**Background**

We sell ultra-micro model aeroplanes with foam airframes, built for us under contract. We need a micro linear servo: a self-contained actuator that pushes a control surface's rod in a straight line and holds the commanded position. It is sold in the aeroplanes and as a spare.

**Goals**

- Stroke 13.5 mm, covered in 0.065 s unloaded at 4.2 V.
- Push 2.7 N at 4.2 V in single strokes. The lasting load in flight is about a third of that.
- Free play at the pushrod no more than 0.2 mm.
- Mass 2.9 g without the lead.
- 100,000 a year, at an ex-works price of 4.50 US dollars or less.

**Constraints**

- It fits a bay 32 mm long, 24 mm wide and 12 mm high with a foam floor, and fixes at four points through 1.5 mm holes on a 20.8 x 18 mm pattern.
- It takes bent pushrod wires of 0.5, 0.7 and 0.8 mm.
- One lithium cell supplies it through the receiver, 3.2 to 4.2 V, at no more than 1 A. The command is a pulse of 1 to 2 ms. The receiver has a three-way JST SH socket, 1.0 mm pitch, and the lead is at least 220 mm long.
- It works from 0 to 45 °C and in airframe vibration of 0.04 g²/Hz. It flies in dry weather only.
- The maker is a contract firm for small electromechanical goods. In house or nearby it has pressing, board assembly, milling, moulding, ultrasonic welding, turning, printing and plating. It buys castings, sintered parts, springs, headed parts, motors, bearings and fasteners.

# The design

**What the surface and the bay ask**

The stroke in 0.065 s is a mean of 13.5 / 0.065 = 208 mm/s from rest, so the drive must run well above that once moving. The pushrod passes over the mechanism, so its force also tilts whatever carries it. The worst load is the motor stalled against a jammed surface.

Mass rules out a case. A 0.6 mm nylon shell round a body of about 29 x 21 x 11 mm has some 2,320 mm² of surface and weighs 1.6 g, over half the budget. The servo stays open, and its circuit board is the chassis: 0.6 mm thick, with four ears on the 20.8 x 18 pattern.

**Fitting 13.5 mm of travel into 32 mm**

| Layout | At the brief's limits | Verdict |
|---|---|---|
| Motor in line with a screw | 14 mm motor + 13.5 stroke + 4.9 nut = 32.4 mm, before any bearing | too long |
| Rack and pinion | a rack pinion of 1.5 mm radius needs about 30:1; in two stages with 9-tooth pinions the wheels are 12.7 mm across | too high, or a third stage |
| Motor beside a screw, one gear pair | 28.7 mm long | chosen |

The 6 mm can and the 5.5 mm wide screw housing lie 6.0 mm apart on centres, which leaves about 0.3 mm between them. At module 0.25 that distance holds 48 teeth: 10 on the pinion and 38 on the wheel, a ratio of 3.8. The wheel is 9.95 mm across. With the axes 3.9 mm above the board, its rim clears the foam by 0.7 mm.

**The lead decides the speed**

A coreless 6 x 14 mm motor runs free at 60,000 rpm, so the screw turns at 263 rev/s.

| Thread, pitch 0.3 mm | Free speed | Time for the stroke |
|---|---|---|
| One start | 79 mm/s | 0.171 s |
| Three starts | 237 mm/s | 0.057 s, and 0.077 s with acceleration and braking |
| Four starts, lead 1.2 mm | 316 mm/s | 0.043 s plus acceleration |

The winding weighs 0.2 g at a mean radius of 2.4 mm, about 1.2e-9 kg m². Commutator, pinion, wheel and screw bring that to about 1.3e-9 at the motor. With 4.25 ohm and 0.65 mN·m/A the time constant is about 13 ms. The stroke then takes 0.043 + 0.013 = 0.056 s before friction and braking. Braking at the stall current takes 13 ms at half speed on average and adds 0.0065 s. Gears of 9 and 39 teeth, at the same centres, would push a seventh harder but make it 0.068 s: too long. With 10 and 38 it is 0.043 + 0.013 + 0.0065 = 0.0625 s before friction. Timed strokes must show that friction takes less than the 0.0025 s left.

The screw is M1.4. Its lead angle is atan(1.2 / (π x 1.17)) = 18°. Dry friction of 0.25 on 30° flanks gives 16°, so the nut doesn't wedge at a stop. An M2 of the same lead would have 12° and could. The price is that the screw can't hold by itself: the motor must.

**Force against motor**

Without friction, 2.7 N takes 2.7 x 1.2 / (2π x 3.8) = 0.14 mN·m at the motor. With greased thread and runners I estimate 0.29 mN·m and 0.47 A while moving, and 0.11 A to hold. Stall current at 20 °C is at most 4.2 / 4.25 = 0.99 A, hence 0.64 mN·m. I expect 5.8 N of push greased, 3.8 N dry, and 2.8 N dry on a 3.2 V cell. The structure is sized for 6.6 N, a seventh more.

At stall the teeth carry 0.64 / 1.25 = 0.51 N. On a 1 mm face that is about 7 MPa with a form factor of 0.3, which plastic gears stand.

**Carrying the screw's thrust**

Two ball bearings would run well, but one costs less. It takes the thrust: a 681 (1 x 3 x 1 mm) at the end away from the gears. It drops into a well in the housing's top, whose two walls take the push both ways. The screw's shoulder and a brass collar clamp its inner ring. The collar is pressed on and locked with a solder fillet, because vibration works at a press fit. The solder melts at 138 °C, which spares the nylon.

At the gear end an oil-filled bronze bush carries the tooth load and no thrust. Its 1.5 mm bore lets the 1.4 mm thread pass at assembly.

**Tilt, free play and position**

The pushrod holes lie 3.15 mm above the screw. At 6.6 N that is 21 N·mm, which would cock a short nut on its thread. Two runners, 6.5 mm long, slide between the board and two ledges in the housing and take it as a couple of about 3.4 N.

Free play has four sources: 0.05 in the thread, about 0.04 in the 681 itself, as is usual for its size, 2 x 0.05 / 6.1 x 3.15 = 0.05 as the runners tilt from one way to the other, and 0.03 between the wire and its hole. That makes 0.05 + 0.04 + 0.05 + 0.03 = 0.17 mm. Three things keep it under 0.2 mm:

- A dab of thick epoxy over the rim of the bearing's outer ring fills the well from wall to wall and stays out of the open race. A dry ring would add 0.05 mm.
- The runners have 0.025 mm above and below. Twice that would add 0.05 mm.
- The wire holes are narrow. Play of 0.1 mm there would add 0.07 mm. Their mouths flare by 0.15 mm all round, which lets bends of 0.8 mm inner radius through. The 0.4 mm between the mouths carries 6.6 N from the thinnest wire at 6.6 / (0.4 x 0.5) = 33 MPa, which acetal stands.

The first mouldings must show that their spread keeps it under 0.2 mm, that the slider still runs freely and that the bent wires still go in.

Position is read at the slider, so gear and thread play don't enter the reading. A carbon track and a silver collector are printed on the board under the housing, and a sprung wiper bridges them. That costs two print passes and one stamping, where a separate potentiometer would need its own body and room.

**One moulding for both axes**

The frame holds motor, bush, bearing and slider, so one tool sets the gear centres. Two hoops, bored 0.08 mm under the can, grip the motor, and a dab of epoxy keeps it there in vibration. The slot's ends stop the slider's tab 0.4 mm beyond each end of the stroke.

**Pieces**

At 100,000 a year tools pay for themselves, so almost nothing is machined from solid.

| Piece | Material | Process and what it asks |
|---|---|---|
| Board | FR4 | etched and routed; all chips underneath |
| Frame | PA6 | injection moulded; mostly 1° draft, two side cores |
| Slider | acetal | injection moulded, then tapped; parted on its middle plane |
| Gear wheel | acetal | injection moulded; ring gate on the hub, so no weld line under the press fit |
| Pinion | PA6 | injection moulded; nylon runs on the acetal wheel without like rubbing on like |
| Lead screw | stainless steel 304 | bought in, headed and rolled; tip and journal ground; nickel for the solder |
| Collar | brass C360 | turned and reamed |
| Wiper | phosphor bronze | stamped, gold plated |

Also bought: motor, 681 bearing, flanged bush, four 0.8 x 2.4 mm thread-forming screws, plug and contacts, inks, grease, solder and adhesives.

**Wires and electronics**

Three twisted wires, about 250 mm long, leave the board's end away from the gears. Silicone over their joints takes the pull. Two short loops join the motor to pads at the front edge. A controller and a four-transistor bridge sit under the board. The controller is to brake ahead of the stops and hold the mean motor current to 0.4 A. It is also to hold the voltage down whenever the motor is slow or still turns the other way, so that the cell never gives more than 1 A.

**Assembly and service**

1. Press the bush into the frame and snap in the bearing.
2. Press the pinion on the motor and push the motor through the hoops. The pinion, 3.17 mm across, passes a 3.5 mm notch.
3. Put in the slider, with its wiper staked on, from below, tab through the slot.
4. Wind the screw, with its wheel on, in from the gear end. The wheel slides into mesh.
5. Press on and solder the collar, glue the bearing's ring, then grease the screw through the slot.
6. Lay the board on two pilots, drive four screws from below, and solder the wires.

The board comes off again once the motor wires are unsoldered. The screw is not serviceable, so the spare is a whole servo.

**Check against the brief**

| Target | Verdict |
|---|---|
| 13.5 mm stroke | met; 14.3 mm between stops |
| 0.065 s | to be tested; about 0.0625 s with braking, which leaves 0.0025 s for friction |
| 2.7 N, a third of it lasting | to be tested; 3.8 N expected dry at 4.2 V |
| Free play 0.2 mm | to be tested on the first mouldings; 0.17 mm at nominal sizes |
| 2.9 g | missed; estimated 3.3 g without wires, of which the motor is 1.5 g. A 0.4 mm board would save only 0.15 g and a smaller motor would run hotter, so I ask the buyer whether 3.3 g will do |
| Bay 32 x 24 x 12 mm | met; 28.7 x 21 x 10.7 mm |
| Fixing pattern | pattern met, 20.8 x 18 mm; open at one ear, where a boss limits the screw's head to 2.1 mm across. I ask the buyer for the head's size; if it is larger, that boss must move |
| Pushrod wires | to be tested on the first mouldings; holes of 0.53, 0.73 and 0.83 mm |
| Supply, 1 A | to be tested; at most 0.99 A at stall at 20 °C, but about 1.07 A at 0 °C, where copper resists 8% less, and a reversal at full speed would draw nearly twice that, so the controller is to hold the voltage down at such times |
| Pulse command | to be tested with the controller's code |
| Socket and lead | met; JST SH, about 250 mm |
| 0 to 45 °C, vibration | to be tested |
| 4.50 dollars | not costed; one ball bearing, the rolled screw and the printed sensor serve it, but quotes at 100,000 a year must show it before release |

Weak spots:

- The stops have no bumpers, so a controller fault at full speed could dent the 681. This stays open: the blow must be worked out, and bumpers for it drawn at the slot's ends.
- The gears are open to grit. I ask the buyer whether the bay is closed; if not, they need a cover.
- Holding a load draws current, about 0.11 A at 2.7 N.
- At the full 2.7 N, moving takes about 0.47 A, more than the 0.4 A mean limit, so that push is for single strokes.
- Nylon takes up moisture and moves the gear centres, so the teeth are made long enough to allow it.

The model that follows has no cure for the mass. I'm holding its release for the current limit, as the controller's code isn't written yet, for the bumpers and the quotes, and for the buyer's answers on mass, screw heads and grit.

design.py (build123d, millimetres) builds the pieces and their assembly, and ends with product, the parts list, where each made piece names the folder of its shop programs. Its other words: bodies: what moves as one, the first standing still; joins: how the copies of a body hold; joints: a tree, each at 0 in the pose drawn; flexible: thin and springy; couples: gears, screws, belts and cables; cables: drawn only; order: each copy with the way it comes from, and how far; show: about six seconds of the product at work; set: formed after fitting; part_of: the larger machine; in_place: wound, tied or threaded where it sits; yearly: how many are made in a year; spec: the ratings, loads, sizes and flows of such a product; drives: what moves each axis; tools: tool points with their payload; tolerances: datums, sizes and fits that matter, by piece. Part 1 of 2:

FILE: design.py
"""X runs along the screw towards the gears."""

from math import acos, cos, pi, radians, sin, sqrt, tan

from build123d import *


LOW = (Align.CENTER, Align.CENTER, Align.MIN)
HIGH = (Align.CENTER, Align.CENTER, Align.MAX)
DRAFT = 1
LEAD_IN = 0.15  # chamfer at the mouth of a bore
SHUT_OFF = 2.2  # taper where the mould's halves meet

# Board. X and Y count from its near left corner, heights from its top face.
BOARD_L, BOARD_W, BOARD_T = 24.5, 21, 0.6
EAR_L, EAR_W, EAR_ROOT_R = 3.7, 3, 0.5
EAR_HOLE_D = 1.5
PARTS_H = 1.2  # the chips under the board, on which it lies
BOARD_TOP = PARTS_H + BOARD_T
EAR_HOLES = [(x, y) for x in (EAR_L / 2, BOARD_L - EAR_L / 2) for y in (EAR_W / 2, BOARD_W - EAR_W / 2)]
MOTOR_PADS = [(6.3, 4.3), (9.7, 4.3)]  # plus, minus
MOTOR_PAD_D, MOTOR_PAD_HOLE_D = 1.6, 0.5
LEAD_PAD_X, LEAD_PAD_Y, LEAD_PAD_PITCH = 1.5, 7.2, 1.7
LEAD_PADS = [(LEAD_PAD_X, LEAD_PAD_Y + k * LEAD_PAD_PITCH) for k in (-1, 0, 1)]  # ground, supply, pulse
TRACK_OFFSET, TRACK_W, FILM_T = 0.65, 1, 0.05  # carbon track and collector with their copper, each side of the screw
TRACK_X0, TRACK_X1, TRACK_END_L = 3, 19.5, 0.6

# Gears, with the long teeth of moulded gearing. They turn freely from 0.08 under their centre distance,
# and the contact ratio stays at 1.1 up to 0.14 over it.
MODULE, PRESSURE_ANGLE, SHIFT = 0.25, 20, 0.4
PINION_THINNING, WHEEL_THINNING, FLANK_START = 0.01, 0.06, 0.015  # the backlash; the involute starts above the base circle
PINION_TEETH, WHEEL_TEETH = 10, 38  # both even, so the pinion stands turned by half a tooth
PINION_D, WHEEL_D = 3.17, 9.95
TIP_CLEARANCE, TOOTH_CHAMFER = 0.11, 0.2
CENTRES = MODULE * (PINION_TEETH + WHEEL_TEETH) / 2
WHEEL_X, WHEEL_T = 25.8, 1
HUB_D, HUB_L, HUB_BLEND = 2.9, 0.8, 0.35  # on the outer face
WINDOW_R, WINDOW_CORNER_R, SPOKE_W, WINDOW_TURN = 3.7, 0.2, 3.2, 8
WINDOWS = 3
PINION_X, PINION_L = 25.2, 2.1

# Axes
AXIS_Z, SCREW_Y = 3.9, 13.5
MOTOR_Y = SCREW_Y - CENTRES
STROKE, STROKE_SECONDS = 13.5, 0.065

# Frame
WALL = 0.7
HOUSING_X0, HOUSING_X1, HOUSING_W, HOUSING_H = 1.9, 24.7, 5.5, 6.4
HOUSING_CORNER_R, HOUSING_EDGE_R = 0.6, 0.4
PLINTH_H, PLINTH_STEP = 2.1, 0.05
ROOM_X0, ROOM_X1 = 4.6, HOUSING_X1 - WALL  # the slider's room
ROOM_W, ROOM_R, ROOF_T = 3.6, 0.3, 0.6
GUIDE_W, GUIDE_H = 4.5, 2  # the way for the slider's runners, between the board and two ledges
SLOT_W, SLOT_L = 1.2, 19.2
CRADLE_X0, CRADLE_H = 12.2, 3.8
SADDLE_RELIEF_H = 1.5
HOOP_XS, HOOP_W, HOOP_T, HOOP_BLEND, EDGE_R = (15.2, 20.7), 1.7, 0.65, 0.4, 0.2
CROWN_W, CROWN_H, CROWN_R = 3.3, 4.4, 0.8
SHOULDER_H = 6.25  # where a hoop runs into the housing
MOTOR_GRIP, PINION_NOTCH_D = 0.08, 3.5
DAB_L, DAB_Z1 = 3, 5  # adhesive between can and housing
BOSS_R, BOSS_H, BOSS_NECK_L, BOSS_EDGE_R = 1.3, 2.3, 1, 0.1
BOSS_HOLE_D, BOSS_HOLE_DEPTH, BOSS_HOLE_CHAMFER, BOSS_HOLE_INSET = 0.6, 2, 0.1, 0.15
NEAR_BOSS_Y, FAR_BOSS_Y = 3.75, 16.8
BOSSES = [(13.6, NEAR_BOSS_Y), (23.4, NEAR_BOSS_Y), (3.35, FAR_BOSS_Y),
          (23.4, FAR_BOSS_Y)]

# Two pilots under the frame find the board before the wiper touches it: one in a hole, one in a slot
PILOTS = [(7, FAR_BOSS_Y), (19.5, FAR_BOSS_Y)]
PILOT_D, PILOT_L, PILOT_CHAMFER, PILOT_LUG_R, PILOT_LUG_H = 0.95, 1, 0.3, 0.8, 0.8
PILOT_HOLE_D, PILOT_SLOT_L = 1, 1.5

# Frame screw: thread-forming pan head 0.8 x 2.4 with a blunt end; two diameters of full thread stand in the boss
FIXING_D, FIXING_L, FIXING_PITCH, FIXING_HEAD_D, FIXING_HEAD_H, FIXING_HOLE_D = 0.8, 2.4, 0.25, 1.5, 0.65, 1
FIXINGS = [(x, y + (BOSS_HOLE_INSET if y < SCREW_Y else -BOSS_HOLE_INSET)) for x, y in BOSSES]
CROSS_L, CROSS_W, CROSS_DEPTH = 1, 0.25, 0.45

# Ball bearing 681, 1 x 3 x 1, open. It snaps dry into a well in the housing's top and lines itself up on the screw.
# The well's two walls take the thrust both ways, and a dab of epoxy over the outer ring's rim takes up the play between them.
BEARING_BORE, BEARING_D, BEARING_W = 1, 3, 1
INNER_RING_D, OUTER_RING_BORE, CAGE_SET_BACK, CAGE_GAP = 1.6, 2.4, 0.1, 0.03
BEARING_X = 3.2
BEARING_X0, BEARING_X1 = BEARING_X - BEARING_W / 2, BEARING_X + BEARING_W / 2
MOUTH_D, MOUTH_L, LIP_HOLE_D = 3.3, 0.2, 2.4
WELL_PLAY, WELL_DRAFT, SHOULDER_HOLE_D = 0.05, 0.5, 2
THROAT_W, BARB_W, BARB_LAND, BARB_RAMP = 2.86, 0.3, 0.1, 0.8  # two narrow crush barbs give way to the outer ring and close over it
RING_DAB_W, RING_DAB_H = 2, 2  # adhesive over the outer ring; its height counts from the axis

# Oil-filled bronze bush 1.5 x 2.5 x 1.4 with a flange, pressed into a pad on the end wall behind the wheel
END_BUSH_BORE, END_BUSH_D, END_BUSH_L, FLANGE_D, FLANGE_T = 1.5, 2.5, 1.4, 3, 0.2
END_BUSH_GRIP, END_BUSH_CHAMFER, SPOT_FACE_D = 0.07, 0.05, 3.2
FLANGE_X = ROOM_X1 + END_BUSH_L - FLANGE_T

# Lead screw, M1.4 x Ph1.2 P0.3, four starts. Its thread and knurl, and the nut's thread, are drawn as cylinders
THREAD_D, THREAD_PITCH, STARTS = 1.4, 0.3, 4
LEAD = THREAD_PITCH * STARTS
TIP_X, TIP_R, SCREW_END_X = -0.4, 0.35, WHEEL_X + WHEEL_T + HUB_L
BLANK_D, NUT_OVERSIZE = 1.16, 0.05  # pitch diameters of 1.17, plated, and 1.25, from an oversize M1.4 tap: the nut floats on the screw
JOURNAL_X, STEP_L, END_CHAMFER = 24.1, 0.2, 0.2
JOURNAL_PLAY, TIP_PLAY = 0.03, 0.015  # before the nickel, which takes 0.004 of each
RELIEF_D, RELIEF_L, RELIEF_RAMP = 0.88, 0.3, 0.15  # lets the inner ring lie flat on the shoulder
SEAT_D, SEAT_GRIP = 1.2, 0.01  # the wheel's seat, at the mean of its knurl, whose crests of 1.3 bite into the hub
COLLAR_D, COLLAR_X0 = 1.8, 1.2
COLLAR_GRIP, COLLAR_NOSE_D, COLLAR_NOSE_L = 0.025, 1.5, 0.25
TIP_D, JOURNAL_D = BEARING_BORE - TIP_PLAY, END_BUSH_BORE - JOURNAL_PLAY
COLLAR_BORE = TIP_D - COLLAR_GRIP
FILLET_L = 1  # solder in front of the collar

# Slider
SLIDER_X, SLIDER_L = 13.2, 4.9
FOOT_W, FOOT_Z0 = 4.2, 1.2
RUNNER_L, RUNNER_R, RUNNER_PLAY = 6.5, 0.2, 0.025  # the runners take the linkage's tilting moment off the thread
NUT_D, WEB_T, WEB_R, CHANNEL_W = 2.9, 1, 0.2, 2.6  # a round nut on a web over the foot
NUT_MOUTH_D, NUT_MOUTH_L = 1.8, 0.4  # leads the screw in and carries the grease
TAB_T, TAB_Z1, TAB_CORNER_R, TAB_EDGE_R = 1, 8.1, 0.9, 0.25
LINK_HOLE_DS, LINK_HOLE_PITCH, LINK_HOLE_Z = (0.53, 0.83, 0.73), 1.3, 7.05
LINK_FLARE, LINK_FLARE_L = 0.15, 0.3  # at both mouths of each hole, for the wire's bend
PEG_XS, PEG_D, PEG_HEAD_D, PEG_HEAD_H = (-1.8, -0.6), 0.5, 1.1, 0.15  # along the wiper

# Wiper
WIPER_T, WIPER_BEND_R = 0.06, 0.3
WIPER_ROOT_X0, WIPER_ROOT_X1 = -SLIDER_L / 2, 0.1
WIPER_SLOPE, WIPER_TIP_TURN, WIPER_TIP_L, WIPER_FREE = 21, 55, 0.3, 6
WIPER_HOLE_D, FINGER_W, FINGER_GAP, FINGER_ROOT_L = 0.6, 0.3, 0.2, 0.5
WIPER_W = 2 * (TRACK_OFFSET + FINGER_W) + FINGER_GAP

# Coreless motor 6 x 14; its own Z runs along the shaft from the can's front face
MOTOR_D, MOTOR_L, CAN_T, CAN_EDGE_R = 6, 14, 0.25, 0.4
MOTOR_VOLTS, MOTOR_OHMS, MOTOR_RPM, LEAD_OHMS = 4.2, 4, 60000, 0.25
NOSE_D, NOSE_L = 2.6, 0.4
SHAFT_D, SHAFT_OUT, PINION_GRIP = 0.8, 4.3, 0.03
KNURL_RIBS, KNURL_RIB = 10, 0.05  # straight knurl under the pinion
CAP_RIM, CAP_EDGE_R = 0.6, 0.2
CAP_SPIGOT, CAP_FLOOR, CAP_WALL, POST_W, POST_X = 1.2, 0.6, 0.5, 0.8, 1.7
DIMPLE_R, DIMPLE_W, DIMPLE_L, DIMPLE_DEPTH = 2.3, 0.5, 1.3, 0.15
CRIMPS, CRIMP_W, CRIMP_DEPTH, CRIMP_TURN = 4, 1.3, 0.45, 45
CRIMP_TAB_W, CRIMP_TAB_L, DENT_L, DENT_DEPTH = 0.8, 0.35, 0.5, 0.15
TERMINAL_R, TERMINAL_DEPTH, CAP_TURN = 2, 0.5, 18
TUBE_D, TUBE_BORE, TUBE_L = 1.9, 1.5, 9.8
MAGNET_D, MAGNET_L = 4.2, 8.2
BUSH_L, BUSH_PLAY = 1.2, 0.04
WINDING_D, WINDING_BORE, WINDING_L, WINDING_GAP = 5.2, 4.5, 10, 0.7
DISC_T, COMMUTATOR_D, WASHER_D, WASHER_T = 0.5, 1.4, 1.4, 0.2
BRUSH_L, BRUSH_W, BRUSH_T, BRUSH_FINGERS, BRUSH_SLIT = 3, 0.7, 0.08, 3, 0.06
BRUSH_SET_IN, END_PLAY = 0.3, 0.1

# Wires, solder and strain relief
WIRE_D, WIRE_HOLE_D, TWIST_R = 0.65, 0.7, 0.39
JOINT_H = 0.75
BEAD_X0, BEAD_X1, BEAD_Y0, BEAD_Y1, BEAD_H, BEAD_CORNER_R = 0, 3, 2.8, 10.4, 1.2, 1.3

# Plug: JST SH, three ways at 1.0 mm pitch (SHR-03V-S-B); its own X runs from its nose to the wires
PLUG_L, PLUG_W, PLUG_H, PLUG_PITCH = 5, 4, 2.8, 1
WING_SPAN, WING_L, WING_H = 6, 0.7, 1
NECK_X, NECK_STEP = 3.6, 0.25
RIB_X, RIB_Z, RIB_L, RIB_OUT, RIB_H = 0.9, 1.35, 2.2, 0.35, 0.6
CONTACT_X0, CONTACT_Z0, CONTACT_L, CONTACT_W, CONTACT_H = 0.5, 0.4, 3.9, 0.8, 1.9
PIN_WAY_W, PIN_WAY_H, PIN_WAY_Z = 0.4, 0.8, 0.7  # for the receiver's pins
PLUG_AT, PLUG_HEADING, PLUG_ROLL = (-31.1, 9.4), -58, -22


def slope(angle):
    return tan(radians(angle))


def polar(r, angle):
    return r * cos(angle), r * sin(angle)


def gear_outline(teeth, shift, thinning, tip_d, mate_d):
    """Involute spur gear with a tooth on its X axis. Under the flanks each gap runs on at its width to a full round,
    which undercuts the pinion clear of the wheel's tips."""
    alpha, pitch_r, step = radians(PRESSURE_ANGLE), MODULE * teeth / 2, 2 * pi / teeth
    base_r, tip_r, root_r = pitch_r * cos(alpha), tip_d / 2, CENTRES - mate_d / 2 - TIP_CLEARANCE
    thickness = MODULE * (pi / 2 + 2 * shift * tan(alpha)) - thinning

    def half_angle(r):
        roll = acos(base_r / r)
        return thickness / (2 * pitch_r) + tan(alpha) - alpha - tan(roll) + roll

    start_r = base_r + FLANK_START
    flank = [(r, half_angle(r)) for r in (start_r + (tip_r - start_r) * f for f in (0, 0.15, 0.4, 0.7, 1))]
    gap_r, gap_half = polar(start_r, step / 2 - flank[0][1])
    straight = max(gap_r - gap_half - root_r, 0)
    with BuildSketch() as outline:
        with BuildLine():
            for k in range(teeth):
                mid, gap = k * step, (k + 0.5) * step
                for side in (-1, 1):
                    Spline(*[polar(r, mid + side * a) for r, a in flank])
                ThreePointArc(polar(tip_r, mid - flank[-1][1]), polar(tip_r, mid), polar(tip_r, mid + flank[-1][1]))
                feet = [Vector(polar(start_r, a)) for a in (mid + flank[0][1], mid + step - flank[0][1])]
                ends = [foot - Vector(polar(straight, gap)) for foot in feet]
                if straight:
                    for foot, end in zip(feet, ends):
                        Line(foot, end)
                ThreePointArc(ends[0], polar(root_r, gap), ends[1])
        make_face()
    return outline.sketch


def tooth_chamfer(tip_d, z, way):
    """The ring that comes off the teeth at the end z, which faces that way along Z and slides into mesh."""
    r = tip_d / 2
    with BuildPart() as cut:
        with BuildSketch(Plane.XZ):
            Polygon((r - TOOTH_CHAMFER, z), (r + TOOTH_CHAMFER, z), (r + TOOTH_CHAMFER, z - 2 * way * TOOTH_CHAMFER), align=None)
        revolve(axis=Axis.Z)
    return cut.part


def across(x, y, z=AXIS_Z):
    """A plane square to the screw, with its own X along Y."""
    return Plane((x, y, z), x_dir=(0, 1, 0), z_dir=(1, 0, 0))


def make_board():
    with BuildPart() as board:
        with BuildSketch() as outline:
            Rectangle(BOARD_L, BOARD_W, align=Align.MIN)
            with Locations((BOARD_L / 2, 0), (BOARD_L / 2, BOARD_W)):
                RectangleRounded(BOARD_L - 2 * EAR_L, 2 * EAR_W, EAR_ROOT_R, mode=Mode.SUBTRACT)
        extrude(amount=BOARD_T)
        with Locations(*EAR_HOLES):
            Hole(EAR_HOLE_D / 2)
        with Locations(*FIXINGS):
            Hole(FIXING_HOLE_D / 2)
        with Locations(PILOTS[0]):
            Hole(PILOT_HOLE_D / 2)
        with BuildSketch():
            with Locations(PILOTS[1]):
                SlotOverall(PILOT_SLOT_L, PILOT_HOLE_D)
        extrude(amount=BOARD_T, mode=Mode.SUBTRACT)
        with Locations(*MOTOR_PADS):
            Hole(MOTOR_PAD_HOLE_D / 2)
    return board.part


def make_track():
    """A strip of ink, screen-printed on the board and cured."""
    with BuildPart() as track:
        Box(TRACK_X1 - TRACK_X0, TRACK_W, FILM_T, align=(Align.MIN, Align.CENTER, Align.MIN))
    return track.part


SEAT_R = (MOTOR_D - MOTOR_GRIP) / 2
HOOP_R = SEAT_R + HOOP_T
CROWN_TOP = AXIS_Z + CROWN_H


def hoop_zone(x):
    """The wedge between a hoop's two side faces, which widens towards the board."""
    foot = HOOP_W / 2 + CROWN_TOP * slope(SHUT_OFF)
    with BuildPart() as zone:
        with BuildSketch(Plane.XZ.offset(-MOTOR_Y)):
            Polygon((x - foot, 0), (x + foot, 0), (x + HOOP_W / 2, CROWN_TOP), (x - HOOP_W / 2, CROWN_TOP), align=None)
        extrude(amount=MOTOR_D, both=True)
    return zone.part


def arch(radius, crown_w, crown_h, crown_r):
    """A hoop's outline about the motor's axis: legs down to the board, a half round and the raised crown."""
    blend = crown_r / 2
    blend_at = Vector(crown_w / 2 + blend, sqrt((radius + blend) ** 2 - (crown_w / 2 + blend) ** 2))
    with BuildSketch() as outline:
        with BuildLine():
            leg = Line((radius + AXIS_Z * slope(DRAFT), -AXIS_Z), (radius, 0))
            band = RadiusArc(leg @ 1, blend_at.normalized() * radius, -radius)
            neck = RadiusArc(band @ 1, (crown_w / 2, blend_at.Y), blend)
            FilletPolyline(neck @ 1, (crown_w / 2, crown_h), (0, crown_h), radius=crown_r)
            Polyline((0, crown_h), (0, -AXIS_Z), leg @ 0)
        make_face()
        mirror(about=Plane.YZ)
    return outline.sketch


def hoop(x):
    """A hoop before its room is taken out, with rounded edges and a blend where it stands on the cradle's wall."""
    blend_w = HOOP_W + 2 * (CROWN_TOP - CRADLE_H - HOOP_BLEND) * slope(SHUT_OFF) + 2 * HOOP_BLEND
    with BuildPart() as band:
        with BuildSketch(across(x, MOTOR_Y)):
            add(arch(HOOP_R, CROWN_W, CROWN_H, CROWN_R))
        extrude(amount=HOOP_W, both=True)
        add(hoop_zone(x), mode=Mode.INTERSECT)
        fillet(band.edges().filter_by(Axis.X, reverse=True).filter_by(lambda e: e.center().Z > 0.1), EDGE_R)
        with BuildSketch(Plane.XZ.offset(SEAT_R - MOTOR_Y)):
            with Locations((x, CRADLE_H + HOOP_BLEND)):
                Rectangle(blend_w, HOOP_BLEND + 0.1, align=(Align.CENTER, Align.MAX))
                with GridLocations(blend_w, 0, 2, 1):
                    Circle(HOOP_BLEND, mode=Mode.SUBTRACT)
        extrude(amount=HOOP_T - EDGE_R)
    return band.part


def hoop_shoulder(x):
    """The web by which a hoop runs into the housing's top edge."""
    with BuildPart() as web:
        with BuildSketch(across(x, SCREW_Y - HOUSING_W / 2, SHOULDER_H)):
            Rectangle(2 * WALL, SHOULDER_H - CRADLE_H + EDGE_R, align=(Align.CENTER, Align.MAX))
        extrude(amount=HOOP_W, both=True)
        add(hoop_zone(x), mode=Mode.INTERSECT)
        fillet(web.edges().filter_by(Axis.Y).group_by(Axis.Z)[-1], EDGE_R)
    return web.part


def under_hoop(x):
    """The room under a hoop, open down to the board."""
    with BuildPart() as room:
        with BuildSketch(across(x, MOTOR_Y)):
            add(arch(SEAT_R, CROWN_W - 2 * HOOP_T, CROWN_H - HOOP_T, CROWN_R / 2))
        extrude(amount=HOOP_W, both=True)
        add(hoop_zone(x), mode=Mode.INTERSECT)
    return room.part


def under_saddles(x0):
    """The hollow under the motor's saddles, from x0 to the cradle's end wall."""
    with BuildPart() as room:
        with BuildSketch(across(x0, MOTOR_Y)):
            with Locations((0, -AXIS_Z)):
                Trapezoid(2 * SEAT_R - 0.1, SADDLE_RELIEF_H, 90 - 2 * DRAFT, align=(Align.CENTER, Align.MIN))
            Circle(HOOP_R, mode=Mode.SUBTRACT)
        extrude(amount=ROOM_X1 - x0)
        with Locations(*BOSSES[:2]):
            Cylinder(BOSS_R, PLINTH_H, align=LOW, mode=Mode.SUBTRACT)
    return room.part


def between_hoops():
    """The window in the cradle's floor, between the two saddles."""
    with BuildPart() as window:
        with BuildSketch():
            with Locations((sum(HOOP_XS) / 2, MOTOR_Y)):
                Rectangle(HOOP_XS[1] - HOOP_XS[0], 2 * SEAT_R - 0.1)
        extrude(amount=CRADLE_H, taper=2 * DRAFT)
        with Locations(across(HOOP_XS[0], MOTOR_Y)):
            Cylinder(SEAT_R, MOTOR_L, align=LOW, mode=Mode.SUBTRACT)
    return window.part


def slider_room():
    """Open to the board: the runners' way, which goes on under the bearing, and the narrower room for the nut above its ledges."""
    x0, x1 = HOUSING_X0 + WALL, ROOM_X1 - GUIDE_H * slope(DRAFT)
    with BuildPart() as room:
        with BuildSketch(Plane.XY.offset(GUIDE_H)):
            with Locations(((ROOM_X0 + x1) / 2, SCREW_Y)):
                Rectangle(x1 - ROOM_X0, ROOM_W)
        extrude(amount=HOUSING_H - ROOF_T - GUIDE_H, taper=DRAFT)
        fillet(room.edges().group_by(Axis.Z)[-1], ROOM_R)
        with BuildSketch():
            with Locations(((x0 + ROOM_X1) / 2, SCREW_Y)):
                Rectangle(ROOM_X1 - x0, GUIDE_W)
        extrude(amount=GUIDE_H, taper=DRAFT)
        with BuildPart(mode=Mode.SUBTRACT):
            with BuildSketch(across(HOUSING_X0, SCREW_Y)):
                Circle(BEARING_D / 2 + WALL)
            extrude(amount=BOARD_L / 2)
            split(bisect_by=Plane((ROOM_X0, 0, GUIDE_H), z_dir=(-1, 0, slope(DRAFT))))
    return room.part


def bearing_well():
    """Round seat for the 681 bearing, open to the housing's top, with a narrow barb on each flank. Its play counts at the floor."""
    r, depth = (BEARING_D + WELL_PLAY) / 2, HOUSING_H - AXIS_Z
    mouth_r, mouth_w = r + depth * slope(WELL_DRAFT), BEARING_W + WELL_PLAY + 2 * (r + depth) * slope(WELL_DRAFT)
    barb_z = sqrt(r ** 2 - (THROAT_W / 2) ** 2)
    with BuildPart() as well:
        with BuildSketch(across(BEARING_X, SCREW_Y)):
            with BuildLine():
                way_in = Polyline((r, 0), (mouth_r, depth), (-mouth_r, depth), (-r, 0))
                ThreePointArc(way_in @ 1, (0, -r), way_in @ 0)
            make_face()
        extrude(amount=BEARING_W, both=True)
        with BuildSketch(Plane.XZ.offset(-SCREW_Y)):
            with Locations((BEARING_X, AXIS_Z - r)):
                Trapezoid(mouth_w, r + depth, 90 + WELL_DRAFT, align=(Align.CENTER, Align.MIN))
        extrude(amount=BEARING_D, both=True, mode=Mode.INTERSECT)
        with BuildSketch(across(BEARING_X, SCREW_Y)):
            with BuildLine():
                barb = Polyline((THROAT_W / 2, barb_z), (THROAT_W / 2, barb_z + BARB_LAND), (mouth_r, barb_z + BARB_LAND + BARB_RAMP), (mouth_r, 0), (r, 0))
                RadiusArc(barb @ 1, barb @ 0, -r)
            make_face()
            mirror(about=Plane.YZ)
        extrude(amount=BARB_W / 2, both=True, mode=Mode.SUBTRACT)
    return well.part


def collar_bore():
    """The stepped mouth round the collar, and the way on through the well to the slider's room."""
    steps = [(HOUSING_X0 - PLINTH_STEP, MOUTH_D), (HOUSING_X0 + MOUTH_L, LIP_HOLE_D), (BEARING_X, SHOULDER_HOLE_D), (ROOM_X0 + WALL, 0)]
    with BuildPart() as bore:
        for (x0, d), (x1, _) in zip(steps, steps[1:]):
            with Locations(across(x0, SCREW_Y)):
                Cylinder(d / 2, x1 - x0, align=LOW)
    return bore.part


def bush_pad():
    """Thickens the end wall round the bush, down to the board."""
    r = END_BUSH_D / 2 + WALL
    with BuildPart() as pad:
        with BuildSketch(across(HOUSING_X1 - WALL / 2, SCREW_Y)):
            with BuildLine():
                top = CenterArc((0, 0), r, 0, 180)
                Polyline(top @ 1, (-r - AXIS_Z * slope(DRAFT), -AXIS_Z), (r + AXIS_Z * slope(DRAFT), -AXIS_Z), top @ 0)
            make_face()
        extrude(amount=END_BUSH_L)
        split(bisect_by=Plane((FLANGE_X, 0, AXIS_Z + r), z_dir=(-1, 0, -slope(DRAFT))))
    return pad.part


def bush_seat():
    """With a lead-in, and a spot face for the flange."""
    r = (END_BUSH_D - END_BUSH_GRIP) / 2
    with BuildPart() as seat:
        with BuildSketch(Plane((0, SCREW_Y, AXIS_Z))):
            Polygon((ROOM_X1 - WALL, 0), (WHEEL_X, 0), (WHEEL_X, SPOT_FACE_D / 2), (FLANGE_X, SPOT_FACE_D / 2),
                    (FLANGE_X, r + LEAD_IN), (FLANGE_X - LEAD_IN, r), (ROOM_X1 - WALL, r), align=None)
        revolve(axis=Axis((0, SCREW_Y, AXIS_Z), (1, 0, 0)))
    return seat.part


def boss_holes():
    with BuildPart() as holes:
        with Locations(*FIXINGS):
            Cylinder(BOSS_HOLE_D / 2, BOSS_HOLE_DEPTH, align=LOW)
            Cone(BOSS_HOLE_D / 2 + BOSS_HOLE_CHAMFER, BOSS_HOLE_D / 2, BOSS_HOLE_CHAMFER, align=LOW)
    return holes.part


def lug(x, y, r, height):
    """A half round with a neck towards the frame."""
    with BuildPart() as boss:
        with BuildSketch(Plane((x, y, 0), x_dir=(0, 1 if y < SCREW_Y else -1, 0), z_dir=(0, 0, 1))):
            Circle(r)
            Rectangle(r, 2 * r, align=(Align.MIN, Align.CENTER), mode=Mode.SUBTRACT)
            Rectangle(BOSS_NECK_L, 2 * r, align=(Align.MIN, Align.CENTER))
        extrude(amount=height)
        fillet(boss.edges().group_by(Axis.Z)[-1], BOSS_EDGE_R)
    return boss.part


def pilots():
    with BuildPart() as pegs:
        with Locations(*PILOTS):
            Cylinder(PILOT_D / 2, PILOT_L, align=HIGH)
        chamfer(pegs.edges().group_by(Axis.Z)[0], PILOT_CHAMFER)
    return pegs.part


def make_frame():
    housing_mid, housing_l = (HOUSING_X0 + HOUSING_X1) / 2, HOUSING_X1 - HOUSING_X0
    cradle_y0 = MOTOR_Y - HOOP_R - AXIS_Z * slope(DRAFT) - PLINTH_STEP
    with BuildPart() as frame:
        # screw housing on its plinth
        with BuildSketch(Plane.XY.offset(PLINTH_H)):
            with Locations((housing_mid, SCREW_Y)):
                RectangleRounded(housing_l, HOUSING_W, HOUSING_CORNER_R)
        extrude(amount=HOUSING_H - PLINTH_H, taper=DRAFT)
        fillet(frame.edges().group_by(Axis.Z)[-1], HOUSING_EDGE_R)
        with BuildSketch():
            with Locations((housing_mid, SCREW_Y)):
                RectangleRounded(housing_l + 4 * PLINTH_STEP, HOUSING_W + 4 * PLINTH_STEP, HOUSING_CORNER_R + 2 * PLINTH_STEP)
        extrude(amount=PLINTH_H, taper=DRAFT)
        # motor cradle with its end wall
        with BuildPart() as cradle:
            with BuildSketch():
                with Locations((CRADLE_X0, cradle_y0)):
                    Rectangle(HOUSING_X1 - CRADLE_X0, SCREW_Y - HOUSING_W / 2 + WALL - cradle_y0, align=Align.MIN)
            extrude(amount=CRADLE_H, taper=DRAFT)
            fillet(cradle.edges().filter_by(lambda e: e.center().Z > 1 and e.center().Y < MOTOR_Y + 1), EDGE_R)
            with Locations(across(ROOM_X1, MOTOR_Y)):
                Cylinder(SEAT_R, MOTOR_L, align=HIGH, mode=Mode.SUBTRACT)
                Cylinder(PINION_NOTCH_D / 2, 2 * WALL, align=LOW, mode=Mode.SUBTRACT)
        # the cradle's plinth, from boss to boss
        with BuildSketch():
            with Locations((BOSSES[0][0], cradle_y0 - 2 * PLINTH_STEP)):
                Rectangle(BOSSES[1][0] - BOSSES[0][0], WALL, align=Align.MIN)
        extrude(amount=PLINTH_H, taper=DRAFT)
        # two hoops with sprung crowns
        add([*map(hoop, HOOP_XS), *map(hoop_shoulder, HOOP_XS)])
        # screw bosses, pilots and the bush's pad
        add([lug(x, y, BOSS_R, BOSS_H) for x, y in BOSSES])
        add([lug(x, y, PILOT_LUG_R, PILOT_LUG_H) for x, y in PILOTS])
        add([pilots(), bush_pad()])
        # hollows
        add([slider_room(), under_saddles(CRADLE_X0), between_hoops(), *map(under_hoop, HOOP_XS), boss_holes(), bearing_well(), collar_bore(), bush_seat()], mode=Mode.SUBTRACT)
        # slot for the tab
        with BuildSketch(Plane.XY.offset(HOUSING_H)):
            with Locations(((ROOM_X0 + ROOM_X1) / 2, SCREW_Y)):
                Rectangle(SLOT_L, SLOT_W)
        extrude(amount=-ROOF_T - ROOM_R, mode=Mode.SUBTRACT)
    return frame.part


def make_slider(staked=True):
    """Origin on the screw's axis, in the middle of the slider's length."""
    foot_z = FOOT_Z0 - AXIS_Z
    with BuildPart() as slider:
        with BuildSketch(Plane.XZ) as tab:
            Rectangle(SLIDER_L, TAB_Z1 - AXIS_Z, align=(Align.CENTER, Align.MIN))
            fillet(tab.vertices().group_by(Axis.Y)[-1], TAB_CORNER_R)
        extrude(amount=TAB_T / 2, both=True)
        fillet(slider.edges().filter_by(Axis.Y, reverse=True).filter_by(lambda e: e.center().Z > 0), TAB_EDGE_R)
        with BuildSketch(Plane.YZ) as nut:
            Circle(NUT_D / 2)
            with Locations((0, foot_z)):
                Rectangle(WEB_T, -foot_z, align=(Align.CENTER, Align.MIN))
                Rectangle(CHANNEL_W, GUIDE_H - RUNNER_PLAY - FOOT_Z0, align=(Align.CENTER, Align.MIN))
            fillet(nut.vertices().filter_by(lambda v: abs(abs(v.X) - WEB_T / 2) < 0.01), WEB_R)
        extrude(amount=SLIDER_L / 2, both=True)
        # a runner on each side of the foot; they reach forward past the wiper's fingers
        for side in (-1, 1):
            with BuildSketch(Plane.XZ.offset(side * CHANNEL_W / 2)):
                with Locations((SLIDER_L / 2, RUNNER_PLAY - AXIS_Z)):
                    RectangleRounded(RUNNER_L, GUIDE_H - 2 * RUNNER_PLAY, RUNNER_R, align=(Align.MAX, Align.MIN))
            extrude(amount=side * (FOOT_W - CHANNEL_W) / 2)
        with BuildSketch(Plane.YZ):
            Circle(THREAD_D / 2)
        extrude(amount=SLIDER_L / 2, both=True, mode=Mode.SUBTRACT)
        with Locations(Plane.YZ.offset(SLIDER_L / 2)):
            Cone(THREAD_D / 2, NUT_MOUTH_D / 2, NUT_MOUTH_L, align=HIGH, mode=Mode.SUBTRACT)
        with BuildSketch(Plane.XZ):
            for k, d in enumerate(LINK_HOLE_DS):
                with Locations(((k - 1) * LINK_HOLE_PITCH, LINK_HOLE_Z - AXIS_Z)):
                    Circle(d / 2)
        extrude(amount=TAB_T, both=True, mode=Mode.SUBTRACT)
        for k, d in enumerate(LINK_HOLE_DS):
            for side in (-1, 1):
                with Locations(Plane(((k - 1) * LINK_HOLE_PITCH, side * TAB_T / 2, LINK_HOLE_Z - AXIS_Z), z_dir=(0, side, 0))):
                    Cone(d / 2, d / 2 + LINK_FLARE, LINK_FLARE_L, align=HIGH, mode=Mode.SUBTRACT)
        # pegs that carry the wiper; their ends are melted over into heads
        with Locations(*[(-x, 0, foot_z) for x in PEG_XS]):
            Cylinder(PEG_D / 2, WIPER_T + (0 if staked else PEG_HEAD_H * (PEG_HEAD_D / PEG_D) ** 2), align=HIGH)
        if staked:
            with Locations(*[(-x, 0, foot_z - WIPER_T) for x in PEG_XS]):
                Cylinder(PEG_HEAD_D / 2, PEG_HEAD_H, align=HIGH)
    return slider.part


def make_grease():
    """The bead in the nut's mouth; the film that it leaves along the thread is not drawn"""
    with BuildPart() as grease:
        Cone(THREAD_D / 2, NUT_MOUTH_D / 2, NUT_MOUTH_L, align=HIGH)
        Hole(THREAD_D / 2)
    return grease.part


WIPER_MID_R = WIPER_BEND_R + WIPER_T / 2
WIPER_ARM_L = (FOOT_Z0 - FILM_T - WIPER_T - 2 * WIPER_MID_R * (1 - cos(radians(WIPER_SLOPE)))) / sin(radians(WIPER_SLOPE))


def make_wiper():
    """Origin under the middle of the slider's foot; two fingers run on each track."""
    down = Vector(cos(radians(WIPER_SLOPE)), -sin(radians(WIPER_SLOPE)))
    with BuildPart() as wiper:
        with BuildSketch(Plane.XZ):
            with BuildLine():
                root = Line((WIPER_ROOT_X0, -WIPER_T / 2), (WIPER_ROOT_X1, -WIPER_T / 2))
                knee = JernArc(root @ 1, root % 1, WIPER_MID_R, -WIPER_SLOPE)
                arm = Line(knee @ 1, knee @ 1 + down * WIPER_ARM_L)
                heel = JernArc(arm @ 1, down, WIPER_MID_R, WIPER_TIP_TURN)
                Line(heel @ 1, heel @ 1 + (heel % 1) * WIPER_TIP_L)
            trace(line_width=WIPER_T)
        extrude(amount=WIPER_W / 2, both=True)
        with Locations(*[(x, 0) for x in PEG_XS]):
            Hole(WIPER_HOLE_D / 2)
        crotch = knee @ 1 + down * FINGER_ROOT_L
        with BuildSketch(Plane((crotch.X, 0, crotch.Y), x_dir=(down.X, 0, down.Y), z_dir=(-down.Y, 0, down.X))):
            for y, w in wiper_slits():
                with Locations((0, y)):
                    SlotOverall(2 * WIPER_ARM_L, w, align=(Align.MIN, Align.CENTER))
        extrude(amount=FOOT_Z0 / 2, both=True, mode=Mode.SUBTRACT)
    return wiper.part


def wiper_slits():
    """Middle and width of each slit between the fingers."""
    return [(-TRACK_OFFSET, FINGER_GAP), (0, 2 * (TRACK_OFFSET - FINGER_W) - FINGER_GAP), (TRACK_OFFSET, FINGER_GAP)]


SHOULDER_Z = BEARING_X1 - TIP_X
SCREW_L = SCREW_END_X - TIP_X
JOURNAL_Z = JOURNAL_X - TIP_X
THREAD_END_Z = JOURNAL_Z - 1.5 * THREAD_PITCH
SEAT_Z = WHEEL_X - TIP_X


def make_lead_screw():
    """Along Z from its tip: the seat of collar and bearing, relief, thread, run-out, the bush's journal and the knurled seat of the wheel."""
    with BuildPart() as screw:
        with BuildSketch(Plane.XZ) as half:
            Polygon((0, 0), (TIP_D / 2, 0), (TIP_D / 2, SHOULDER_Z - RELIEF_L), (RELIEF_D / 2, SHOULDER_Z - RELIEF_L + RELIEF_RAMP),
                    (RELIEF_D / 2, SHOULDER_Z), (THREAD_D / 2, SHOULDER_Z), (THREAD_D / 2, THREAD_END_Z), (BLANK_D / 2, THREAD_END_Z),
                    (BLANK_D / 2, JOURNAL_Z - STEP_L), (JOURNAL_D / 2, JOURNAL_Z), (JOURNAL_D / 2, SEAT_Z), (SEAT_D / 2, SEAT_Z),
                    (SEAT_D / 2, SCREW_L), (0, SCREW_L), align=None)
            fillet(half.vertices().group_by(Axis.Y)[0].sort_by(Axis.X)[-1], TIP_R)
            chamfer(half.vertices().group_by(Axis.Y)[-1].sort_by(Axis.X)[-1], END_CHAMFER)
        revolve(axis=Axis.Z)
    return screw.part


def make_end_bush():
    """Along Z from its inner end."""
    with BuildPart() as bush:
        Cylinder(END_BUSH_D / 2, END_BUSH_L, align=LOW)
        with Locations((0, 0, END_BUSH_L)):
            Cylinder(FLANGE_D / 2, FLANGE_T, align=HIGH)
        Hole(END_BUSH_BORE / 2)
        chamfer(bush.edges().group_by(Axis.Z)[0] + bush.faces().sort_by(Axis.Z)[-1].inner_wires()[0].edges(), END_BUSH_CHAMFER)
    return bush.part


COLLAR_L = BEARING_X0 - COLLAR_X0


def make_collar():
    """Pressed on until its nose clamps the inner ring to the shoulder. The fit also keeps the solder in front from the bearing."""
    bore = COLLAR_BORE / 2
    with BuildPart() as collar:
        with BuildSketch(Plane.XZ):
            Polygon((bore, 0), (COLLAR_D / 2, 0), (COLLAR_D / 2, COLLAR_L - COLLAR_NOSE_L), (COLLAR_NOSE_D / 2, COLLAR_L), (bore, COLLAR_L), align=None)
        revolve(axis=Axis.Z)
    return collar.part


def make_collar_solder():
    with BuildPart() as solder:
        with BuildSketch(Plane.XZ):
            with BuildLine():
                Polyline((TIP_D / 2 + 0.05, -FILLET_L), (TIP_D / 2, -FILLET_L), (TIP_D / 2, 0), (COLLAR_D / 2, 0), (COLLAR_D / 2, -0.15))
                SagittaArc((TIP_D / 2 + 0.05, -FILLET_L), (COLLAR_D / 2, -0.15), 0.07)
            make_face()
        revolve(axis=Axis.Z)
    return solder.part


def make_wheel():
    """Along Z from its inner face, which stops on the journal's shoulder."""
    blend_r = HUB_D / 2 + HUB_BLEND
    with BuildPart() as wheel:
        extrude(gear_outline(WHEEL_TEETH, -SHIFT, WHEEL_THINNING, WHEEL_D, PINION_D), amount=WHEEL_T)
        add(tooth_chamfer(WHEEL_D, 0, -1), mode=Mode.SUBTRACT)
        with BuildSketch() as windows:
            Circle(WINDOW_R)
            with PolarLocations(0, WINDOWS, start_angle=90 + WINDOW_TURN + 180 / WINDOWS):
                Rectangle(WINDOW_R, SPOKE_W, align=(Align.MIN, Align.CENTER), mode=Mode.SUBTRACT)
            fillet(windows.vertices(), WINDOW_CORNER_R)
        extrude(amount=WHEEL_T, mode=Mode.SUBTRACT)
        with BuildSketch(Plane.XZ) as hub:
            Polygon((0, 0), (blend_r, 0), (blend_r, WHEEL_T), (HUB_D / 2, WHEEL_T), (HUB_D / 2, WHEEL_T + HUB_L), (0, WHEEL_T + HUB_L), align=None)
            fillet(hub.vertices().group_by(Axis.Y)[1].sort_by(Axis.X)[0], HUB_BLEND - 0.05)
        revolve(axis=Axis.Z)
        Hole((SEAT_D - SEAT_GRIP) / 2)
        chamfer(wheel.faces().sort_by(Axis.Z)[0].inner_wires().sort_by(SortBy.LENGTH)[0].edges(), LEAD_IN / 2)
    return wheel.part


def make_pinion():
    with BuildPart() as pinion:
        extrude(gear_outline(PINION_TEETH, SHIFT, PINION_THINNING, PINION_D, WHEEL_D), amount=PINION_L)
        add(tooth_chamfer(PINION_D, PINION_L, 1), mode=Mode.SUBTRACT)
        Hole((SHAFT_D - PINION_GRIP) / 2)
        chamfer(pinion.faces().sort_by(Axis.Z)[0].inner_wires()[0].edges(), LEAD_IN)
    return pinion.part


def ring(outside, bore, length):
    with BuildPart() as part:
        Cylinder(outside / 2, length, align=LOW)
        Hole(bore / 2)
    return part.part


def make_inner_ring():
    return ring(INNER_RING_D, BEARING_BORE, BEARING_W)


def make_outer_ring():
    """Balls and cage are one plain ring with it"""
    with BuildPart() as outer:
        add(ring(BEARING_D, OUTER_RING_BORE, BEARING_W))
        with Locations((0, 0, CAGE_SET_BACK)):
            add(ring(OUTER_RING_BORE, INNER_RING_D + 2 * CAGE_GAP, BEARING_W - 2 * CAGE_SET_BACK))
    return outer.part


CAN_L = MOTOR_L - CAP_RIM
CAN_BORE = MOTOR_D - 2 * CAN_T
SHAFT_END_Z = -MOTOR_L + CAP_FLOOR + END_PLAY / 2
TUBE_END_Z = NOSE_L - TUBE_L
DISC_Z = -WINDING_GAP - WINDING_L
BRUSH_Z = -CAN_L + BRUSH_SET_IN


def make_motor_can():
    with BuildPart() as can:
        Cylinder(MOTOR_D / 2, CAN_L, align=HIGH)
        fillet(can.edges().sort_by(Axis.Z)[-1], CAN_EDGE_R)
        Cylinder(NOSE_D / 2, NOSE_L, align=LOW)
        with Locations((0, 0, -CAN_T)):
            Cylinder(CAN_BORE / 2, CAN_L, align=HIGH, mode=Mode.SUBTRACT)
        Hole(TUBE_D / 2)
        with Locations((0, 0, -CAN_L)), PolarLocations(MOTOR_D / 2 - CRIMP_DEPTH, CRIMPS, CRIMP_TURN):
            Box(CRIMP_TAB_L, CRIMP_TAB_W, CAN_T, align=(Align.MIN, Align.CENTER, Align.MAX))
        with Locations((0, 0, -CAN_L)), PolarLocations(MOTOR_D / 2 - DENT_DEPTH, CRIMPS, CRIMP_TURN):
            Box(CAN_T, CRIMP_TAB_W, DENT_L, align=(Align.MIN, Align.CENTER, Align.MIN), mode=Mode.SUBTRACT)
    return can.part


def make_end_cap():
    with BuildPart() as cap:
        with Locations((0, 0, -CAN_L)):
            Cylinder(MOTOR_D / 2, CAP_RIM, align=HIGH)
            fillet(cap.edges().sort_by(Axis.Z)[0], CAP_EDGE_R)
            Cylinder(CAN_BORE / 2, CAP_SPIGOT, align=LOW)
            Cylinder(CAN_BORE / 2 - CAP_WALL, CAP_SPIGOT, align=LOW, mode=Mode.SUBTRACT)
            with PolarLocations(MOTOR_D / 2 - CRIMP_DEPTH, CRIMPS, CRIMP_TURN):
                Box(2 * CRIMP_DEPTH, CRIMP_W, CAP_RIM, align=(Align.MIN, Align.CENTER, Align.MAX), mode=Mode.SUBTRACT)
            # posts that carry the brushes
            with PolarLocations(0, 2), Locations((POST_X, COMMUTATOR_D / 2 + BRUSH_T)):
                Box(POST_W, POST_W, CAP_SPIGOT, align=(Align.MAX, Align.MIN, Align.MIN))
        with Locations((0, 0, -MOTOR_L)):
            with PolarLocations(TERMINAL_R, 2):
                Cylinder(WIRE_HOLE_D / 2, TERMINAL_DEPTH, align=LOW, mode=Mode.SUBTRACT)
            with Locations((0, -DIMPLE_R)):
                Box(DIMPLE_L, DIMPLE_W, DIMPLE_DEPTH, align=LOW, mode=Mode.SUBTRACT)
    return cap.part


def make_brush():
    """Fingers on one root."""
    with BuildPart() as brush:
        Box(BRUSH_L, BRUSH_T, BRUSH_W, align=(Align.CENTER, Align.MIN, Align.MIN))
        with Locations(*[(-POST_W, 0, BRUSH_W * k / BRUSH_FINGERS) for k in range(1, BRUSH_FINGERS)]):
            Box(BRUSH_L, 4 * BRUSH_T, BRUSH_SLIT, mode=Mode.SUBTRACT)
    return brush.part


def make_commutator():
    with BuildPart() as commutator:
        Cylinder(WINDING_BORE / 2, DISC_T, align=LOW)
        Cylinder(COMMUTATOR_D / 2, DISC_Z - BRUSH_Z + END_PLAY, align=HIGH)
        Hole(SHAFT_D / 2)
    return commutator.part


def make_motor_shaft():
    with BuildPart() as shaft:
        Cylinder(SHAFT_D / 2, SHAFT_OUT - SHAFT_END_Z, align=LOW)
        fillet(shaft.edges().filter_by(GeomType.CIRCLE), 0.25)
        with Locations((0, 0, PINION_X + LEAD_IN - ROOM_X1 - SHAFT_END_Z)), PolarLocations((SHAFT_D - KNURL_RIB / 5) / 2, KNURL_RIBS):
            Box(KNURL_RIB, KNURL_RIB, PINION_L - 3 * LEAD_IN, rotation=(0, 0, 45), align=LOW)
    return shaft.part


def make_winding():
    return ring(WINDING_D, WINDING_BORE, WINDING_L)


def make_magnet():
    return ring(MAGNET_D, TUBE_D, MAGNET_L)


def make_bearing_tube():
    return ring(TUBE_D, TUBE_BORE, TUBE_L)


def make_motor_bush():
    return ring(TUBE_BORE, SHAFT_D + BUSH_PLAY, BUSH_L)


def make_motor_washer():
    return ring(WASHER_D, SHAFT_D, WASHER_T)


def make_frame_screw():
    with BuildPart() as screw:
        with BuildSketch(Plane.XZ) as half:
            Polygon((0, -FIXING_L), (FIXING_D / 2 - LEAD_IN, -FIXING_L), (FIXING_D / 2, LEAD_IN - FIXING_L), (FIXING_D / 2, 0), (FIXING_HEAD_D / 2, 0),
                    (FIXING_HEAD_D / 2, FIXING_HEAD_H), (0, FIXING_HEAD_H), align=None)
            fillet(half.vertices().group_by(Axis.Y)[-1].sort_by(Axis.X)[-1], 0.35)
        revolve(axis=Axis.Z)
        with Locations((0, 0, FIXING_HEAD_H)):
            for turn in (0, 90):
                Box(CROSS_L, CROSS_W, CROSS_DEPTH, rotation=(0, 0, turn), align=HIGH, mode=Mode.SUBTRACT)
    return screw.part


def make_solder_joint():
    with BuildPart() as joint:
        with BuildSketch(Plane.XZ):
            Ellipse(MOTOR_PAD_D / 2, JOINT_H)
            Rectangle(MOTOR_PAD_D, 2 * JOINT_H, align=Align.MIN, mode=Mode.INTERSECT)
        revolve(axis=Axis.Z)
    return joint.part


def make_strain_relief():
    """A bead of adhesive over the lead's three joints; in the board's X and Y."""
    with BuildPart() as bead:
        with BuildSketch():
            with Locations((BEAD_X0, BEAD_Y0)):
                RectangleRounded(BEAD_X1 - BEAD_X0, BEAD_Y1 - BEAD_Y0, BEAD_CORNER_R, align=Align.MIN)
        extrude(amount=BEAD_H)
        fillet(bead.edges().group_by(Axis.Z)[-1], BEAD_H - 0.1)
        with Locations(*[across(x, y, WIRE_D / 2) for x, y in LEAD_PADS]):
            Cylinder(WIRE_HOLE_D / 2, 2 * LEAD_PAD_X, align=HIGH, mode=Mode.SUBTRACT)
    return bead.part


def make_motor_adhesive():
    """A dab in the crevice between can and housing, midway between the hoops; in the board's X and Y."""
    wall = [(CENTRES - HOUSING_W / 2 + (z - PLINTH_H) * slope(DRAFT), z - AXIS_Z) for z in (CRADLE_H, DAB_Z1)]
    with BuildPart() as dab:
        with BuildSketch(across(sum(HOOP_XS) / 2, MOTOR_Y)):
            Polygon(*wall, (0, 0), align=None)
            Circle(MOTOR_D / 2, mode=Mode.SUBTRACT)
        extrude(amount=DAB_L / 2, both=True)
    return dab.part


def make_bearing_adhesive():
    """A dab over the rim of the bearing's outer ring, from wall to wall of the well; in the board's X and Y."""
    floor_z, top_z = AXIS_Z - (BEARING_D + WELL_PLAY) / 2, AXIS_Z + RING_DAB_H
    low, high = [(BEARING_W + WELL_PLAY) / 2 + (z - floor_z) * slope(WELL_DRAFT) for z in (AXIS_Z, top_z)]
    with BuildPart() as dab:
        with BuildSketch(Plane.XZ.offset(-SCREW_Y)):
            Polygon((BEARING_X - low, AXIS_Z), (BEARING_X + low, AXIS_Z), (BEARING_X + high, top_z), (BEARING_X - high, top_z), align=None)
        extrude(amount=RING_DAB_W / 2, both=True)
        with Locations(across(BEARING_X, SCREW_Y)):
            Cylinder(BEARING_D / 2, 2 * BEARING_W, mode=Mode.SUBTRACT)
    return dab.part


PLUG_WAYS = [k * PLUG_PITCH for k in (-1, 0, 1)]


def make_plug():
    with BuildPart() as plug:
        corner = (Align.MIN, Align.CENTER, Align.MIN)
        Box(PLUG_L, PLUG_W, PLUG_H, align=corner)
        chamfer(plug.edges().group_by(Axis.X)[0], 0.2)
        with BuildSketch(Plane.YZ.offset(NECK_X)):
            Rectangle(PLUG_W, PLUG_H, align=(Align.CENTER, Align.MIN))
            Rectangle(PLUG_W - 2 * NECK_STEP, PLUG_H - NECK_STEP, align=(Align.CENTER, Align.MIN), mode=Mode.SUBTRACT)
        extrude(amount=PLUG_L - WING_L - NECK_X, mode=Mode.SUBTRACT)
        with Locations((PLUG_L - WING_L, 0, PLUG_H - WING_H)):
            Box(WING_L, WING_SPAN, WING_H, align=corner)
        with Locations((RIB_X, 0, RIB_Z)):
            Box(RIB_L, PLUG_W + 2 * RIB_OUT, RIB_H, align=corner)
        with Locations(*[(CONTACT_X0, y, CONTACT_Z0) for y in PLUG_WAYS]):
            Box(PLUG_L, CONTACT_W, CONTACT_H, align=corner, mode=Mode.SUBTRACT)
        with Locations(*[(0, y, PIN_WAY_Z) for y in PLUG_WAYS]):
            Box(CONTACT_X0, PIN_WAY_W, PIN_WAY_H, align=corner, mode=Mode.SUBTRACT)
    return plug.part


def make_plug_contact():
    with BuildPart() as contact:
        Box(CONTACT_L, CONTACT_W, CONTACT_H, align=(Align.MIN, Align.CENTER, Align.MIN))
        with Locations((0, 0, 0.1)):
            Box(CONTACT_L / 2, 0.3, CONTACT_H, align=(Align.MIN, Align.CENTER, Align.MIN), mode=Mode.SUBTRACT)
    return contact.part

def on_board(x, y, z=0.0):
    return [x, y, BOARD_TOP + z]


def along_x(x, y, turn=0):
    """Lays a piece's Z along the screw's direction, at the height of the axes."""
    return Location(across(x, y, BOARD_TOP + AXIS_Z)) * Rot(0, 0, turn)


MOTOR = along_x(ROOM_X1, MOTOR_Y, -CAP_TURN)
PLUG = Pos(*PLUG_AT, -PLUG_W / 2 * sin(radians(PLUG_ROLL))) * Rot(0, 0, PLUG_HEADING) * Rot(PLUG_ROLL, 0, 0)

if __name__ == "__main__":
    frame_screw, solder_joint, bush, brush, contact = make_frame_screw(), make_solder_joint(), make_motor_bush(), make_brush(), make_plug_contact()
    assembly = Compound(children=[
        Location(on_board(0, 0, -BOARD_T)) * make_board(),  # Board-1
        Location(on_board(TRACK_X0, SCREW_Y + TRACK_OFFSET)) * make_track(),  # Carbon track-1
        Location(on_board(TRACK_X0, SCREW_Y - TRACK_OFFSET)) * make_track(),  # Collector track-1
        Location(on_board(0, 0)) * make_frame(),  # Frame-1
        *[Location(on_board(x, y, -BOARD_T), (180, 0, 0)) * frame_screw for x, y in FIXINGS],  # Frame screw
        Location(on_board(SLIDER_X, SCREW_Y, AXIS_Z)) * make_slider(),  # Slider-1
        Location(on_board(SLIDER_X, SCREW_Y, FOOT_Z0), (0, 0, 180)) * make_wiper(),  # Wiper-1
        along_x(SLIDER_X + SLIDER_L / 2, SCREW_Y) * make_grease(),  # Screw grease-1
        along_x(ROOM_X1, SCREW_Y) * make_end_bush(),  # Screw bush-1
        along_x(TIP_X, SCREW_Y) * make_lead_screw(),  # Lead screw-1
        along_x(COLLAR_X0, SCREW_Y) * make_collar(),  # Collar-1
        along_x(COLLAR_X0, SCREW_Y) * make_collar_solder(),  # Collar solder-1
        along_x(BEARING_X0, SCREW_Y) * make_outer_ring(),  # Bearing outer ring-1
        along_x(BEARING_X0, SCREW_Y) * make_inner_ring(),  # Bearing inner ring-1
        along_x(WHEEL_X, SCREW_Y) * make_wheel(),  # Gear wheel-1
        along_x(PINION_X, MOTOR_Y, 180 / PINION_TEETH) * make_pinion(),  # Pinion-1
        MOTOR * make_motor_can(),  # Motor can-1
        MOTOR * make_end_cap(),  # Motor end cap-1
        MOTOR * Pos(0, 0, TUBE_END_Z) * make_bearing_tube(),  # Motor bearing tube-1
        MOTOR * Pos(0, 0, TUBE_END_Z) * make_magnet(),  # Motor magnet-1
        *[MOTOR * Pos(0, 0, z) * bush for z in (TUBE_END_Z, NOSE_L - BUSH_L)],  # Motor bush
        *[MOTOR * Rot(0, 0, turn) * Pos(0, COMMUTATOR_D / 2, BRUSH_Z) * brush for turn in (0, 180)],  # Motor brush
        MOTOR * Pos(0, 0, DISC_Z) * make_winding(),  # Motor winding-1
        MOTOR * Pos(0, 0, DISC_Z) * make_commutator(),  # Motor commutator-1
        MOTOR * Pos(0, 0, TUBE_END_Z - WASHER_T - END_PLAY) * make_motor_washer(),  # Motor washer-1
        MOTOR * Pos(0, 0, SHAFT_END_Z) * make_motor_shaft(),  # Motor shaft-1
        Location(on_board(0, 0)) * make_motor_adhesive(),  # Motor adhesive-1
        Location(on_board(0, 0)) * make_bearing_adhesive(),  # Bearing adhesive-1
        *[Location(on_board(x, y)) * solder_joint for x, y in MOTOR_PADS],  # Solder joint
        Location(on_board(0, 0)) * make_strain_relief(),  # Strain relief-1
        PLUG * make_plug(),  # Plug-1
        *[PLUG * Pos(CONTACT_X0, y, CONTACT_Z0) * contact for y in PLUG_WAYS],  # Plug contact
    ])


def lead_wires():
    """Through-points of the three wires: fanned out at both ends, and twisted about the lead's middle line between."""
    middle = Edge.make_spline([Vector(p) for p in LEAD_LINE])
    last = len(LEAD_LINE) - 1
    marks = list(zip(map(middle.param_at_point, LEAD_LINE), [1 / 3, *range(1, last), last - 2 / 3]))  # the red wire is on top at both ends
    stations = [(f0 + (f1 - f0) * q / 4, t0 + (t1 - t0) * q / 4, 2 * pi * (t1 - t0) / ((f1 - f0) * middle.length))
                for (f0, t0), (f1, t1) in zip(marks, marks[1:]) for q in range(4)] + [(*marks[-1], 0)]
    wires = []
    for k, (pad, way) in enumerate(zip(LEAD_PADS, PLUG_WAYS)):
        points = [(Vector(on_board(x, pad[1], WIRE_D / 2)), Vector(-1, 0, 0)) for x in (LEAD_PAD_X, BEAD_X0)]
        for f, turns, rate in stations:
            ahead = middle % f
            left = Vector(0, 0, 1).cross(ahead).normalized()
            up, aside = polar(TWIST_R, 2 * pi * (turns - k / 3))
            out = ahead.cross(left) * up + left * aside
            points.append((middle @ f + out, ahead + out.cross(ahead) * rate))
        points += [((PLUG * Pos(x, way, CONTACT_Z0 + WIRE_D / 2 + 0.05)).position, -PLUG.x_axis.direction) for x in (PLUG_L, CONTACT_X0 + CONTACT_L)]
        wires.append(through(points))
    return wires


def motor_wire(side, line, pad):
    """From a terminal in the motor's end cap, round its loop, to its solder joint."""
    start = (MOTOR * Pos(side * TERMINAL_R, 0, -MOTOR_L + TERMINAL_DEPTH)).position
    points = [start, start - Vector(CAP_RIM, 0, 0), *[Vector(on_board(*p)) for p in line], Vector(on_board(*pad, JOINT_H / 2))]
    ways = [Vector(-1, 0, 0)] * 2 + [(b - p).normalized() + (p - a).normalized() for a, p, b in zip(points[1:], points[2:], points[3:])] + [points[-1] - points[-2]]
    return through(zip(points, ways))


def through(points):
    return [["frame", [round(v, 3) for v in p], [round(v, 3) for v in way.normalized()]] for p, way in points]


# The lead's middle line over the floor; the wires twist once from each point to the next
LEAD_LINE = [(-5.2, 6.3, 2.2), (-14.3, 3.5, 2.5), (-24.9, 1.8, 3.4), (-33.3, 3.7, 3.9), (-38.5, 13.4, 2), (-40.1, 22.3, 0.8), (-39.6, 30.1, 0.8),
             (-34.7, 39.2, 0.8), (-28.2, 47.4, 0.8), (-20.9, 51.9, 0.8), (-12.6, 53.7, 0.8), (-3.2, 52.9, 1.3), (5, 49.8, 1.8), (11.3, 45.2, 1.9),
             (16.6, 39.7, 1.7), (22.7, 31.9, 1.1), (26.7, 24.1, 0.8), (28.5, 14.3, 0.8), (26.6, 5.2, 2), (22.6, -2.8, 2.9), (16.8, -8.9, 1.7),
             (7.3, -12.9, 1.2), (-1.9, -14.1, 1), (-12.3, -11.6, 0.8), (-19.8, -3.7, 0.8), (-24.4, 2.2, 0.9)]
WHITE_LOOP = [(7.6, 9.3, 4.3), (5.9, 9.2, 4.1), (5.2, 9.4, 2.7), (6.1, 9.5, 1.2), (8.1, 8.6, 0.7), (8.4, 6.9, 0.5), (7.5, 5.3, 0.4)]
BLACK_LOOP = [(7.8, 6, 5.5), (5.8, 6.8, 5.4), (5.2, 7.7, 4.1), (5.6, 7.7, 2.6), (6.6, 6, 1.5), (7.5, 4.9, 1.1), (8.5, 4.5, 0.7)]

MOTOR_NAME = f"coreless DC motor 6 x 14 mm, {MOTOR_VOLTS} V, {MOTOR_OHMS} ohm, {MOTOR_RPM} rpm, knurled 0.8 shaft"
BEARING_NAME = "ball bearing 681, 1 x 3 x 1"
PLUG_NAME = "JST SH plug SHR-03V-S-B with SSH-003T crimp contacts, 1 A"
STATOR = ["Motor can-1", "Motor end cap-1", "Motor bearing tube-1", "Motor magnet-1", "Motor bush-1", "Motor bush-2", "Motor brush-1", "Motor brush-2"]
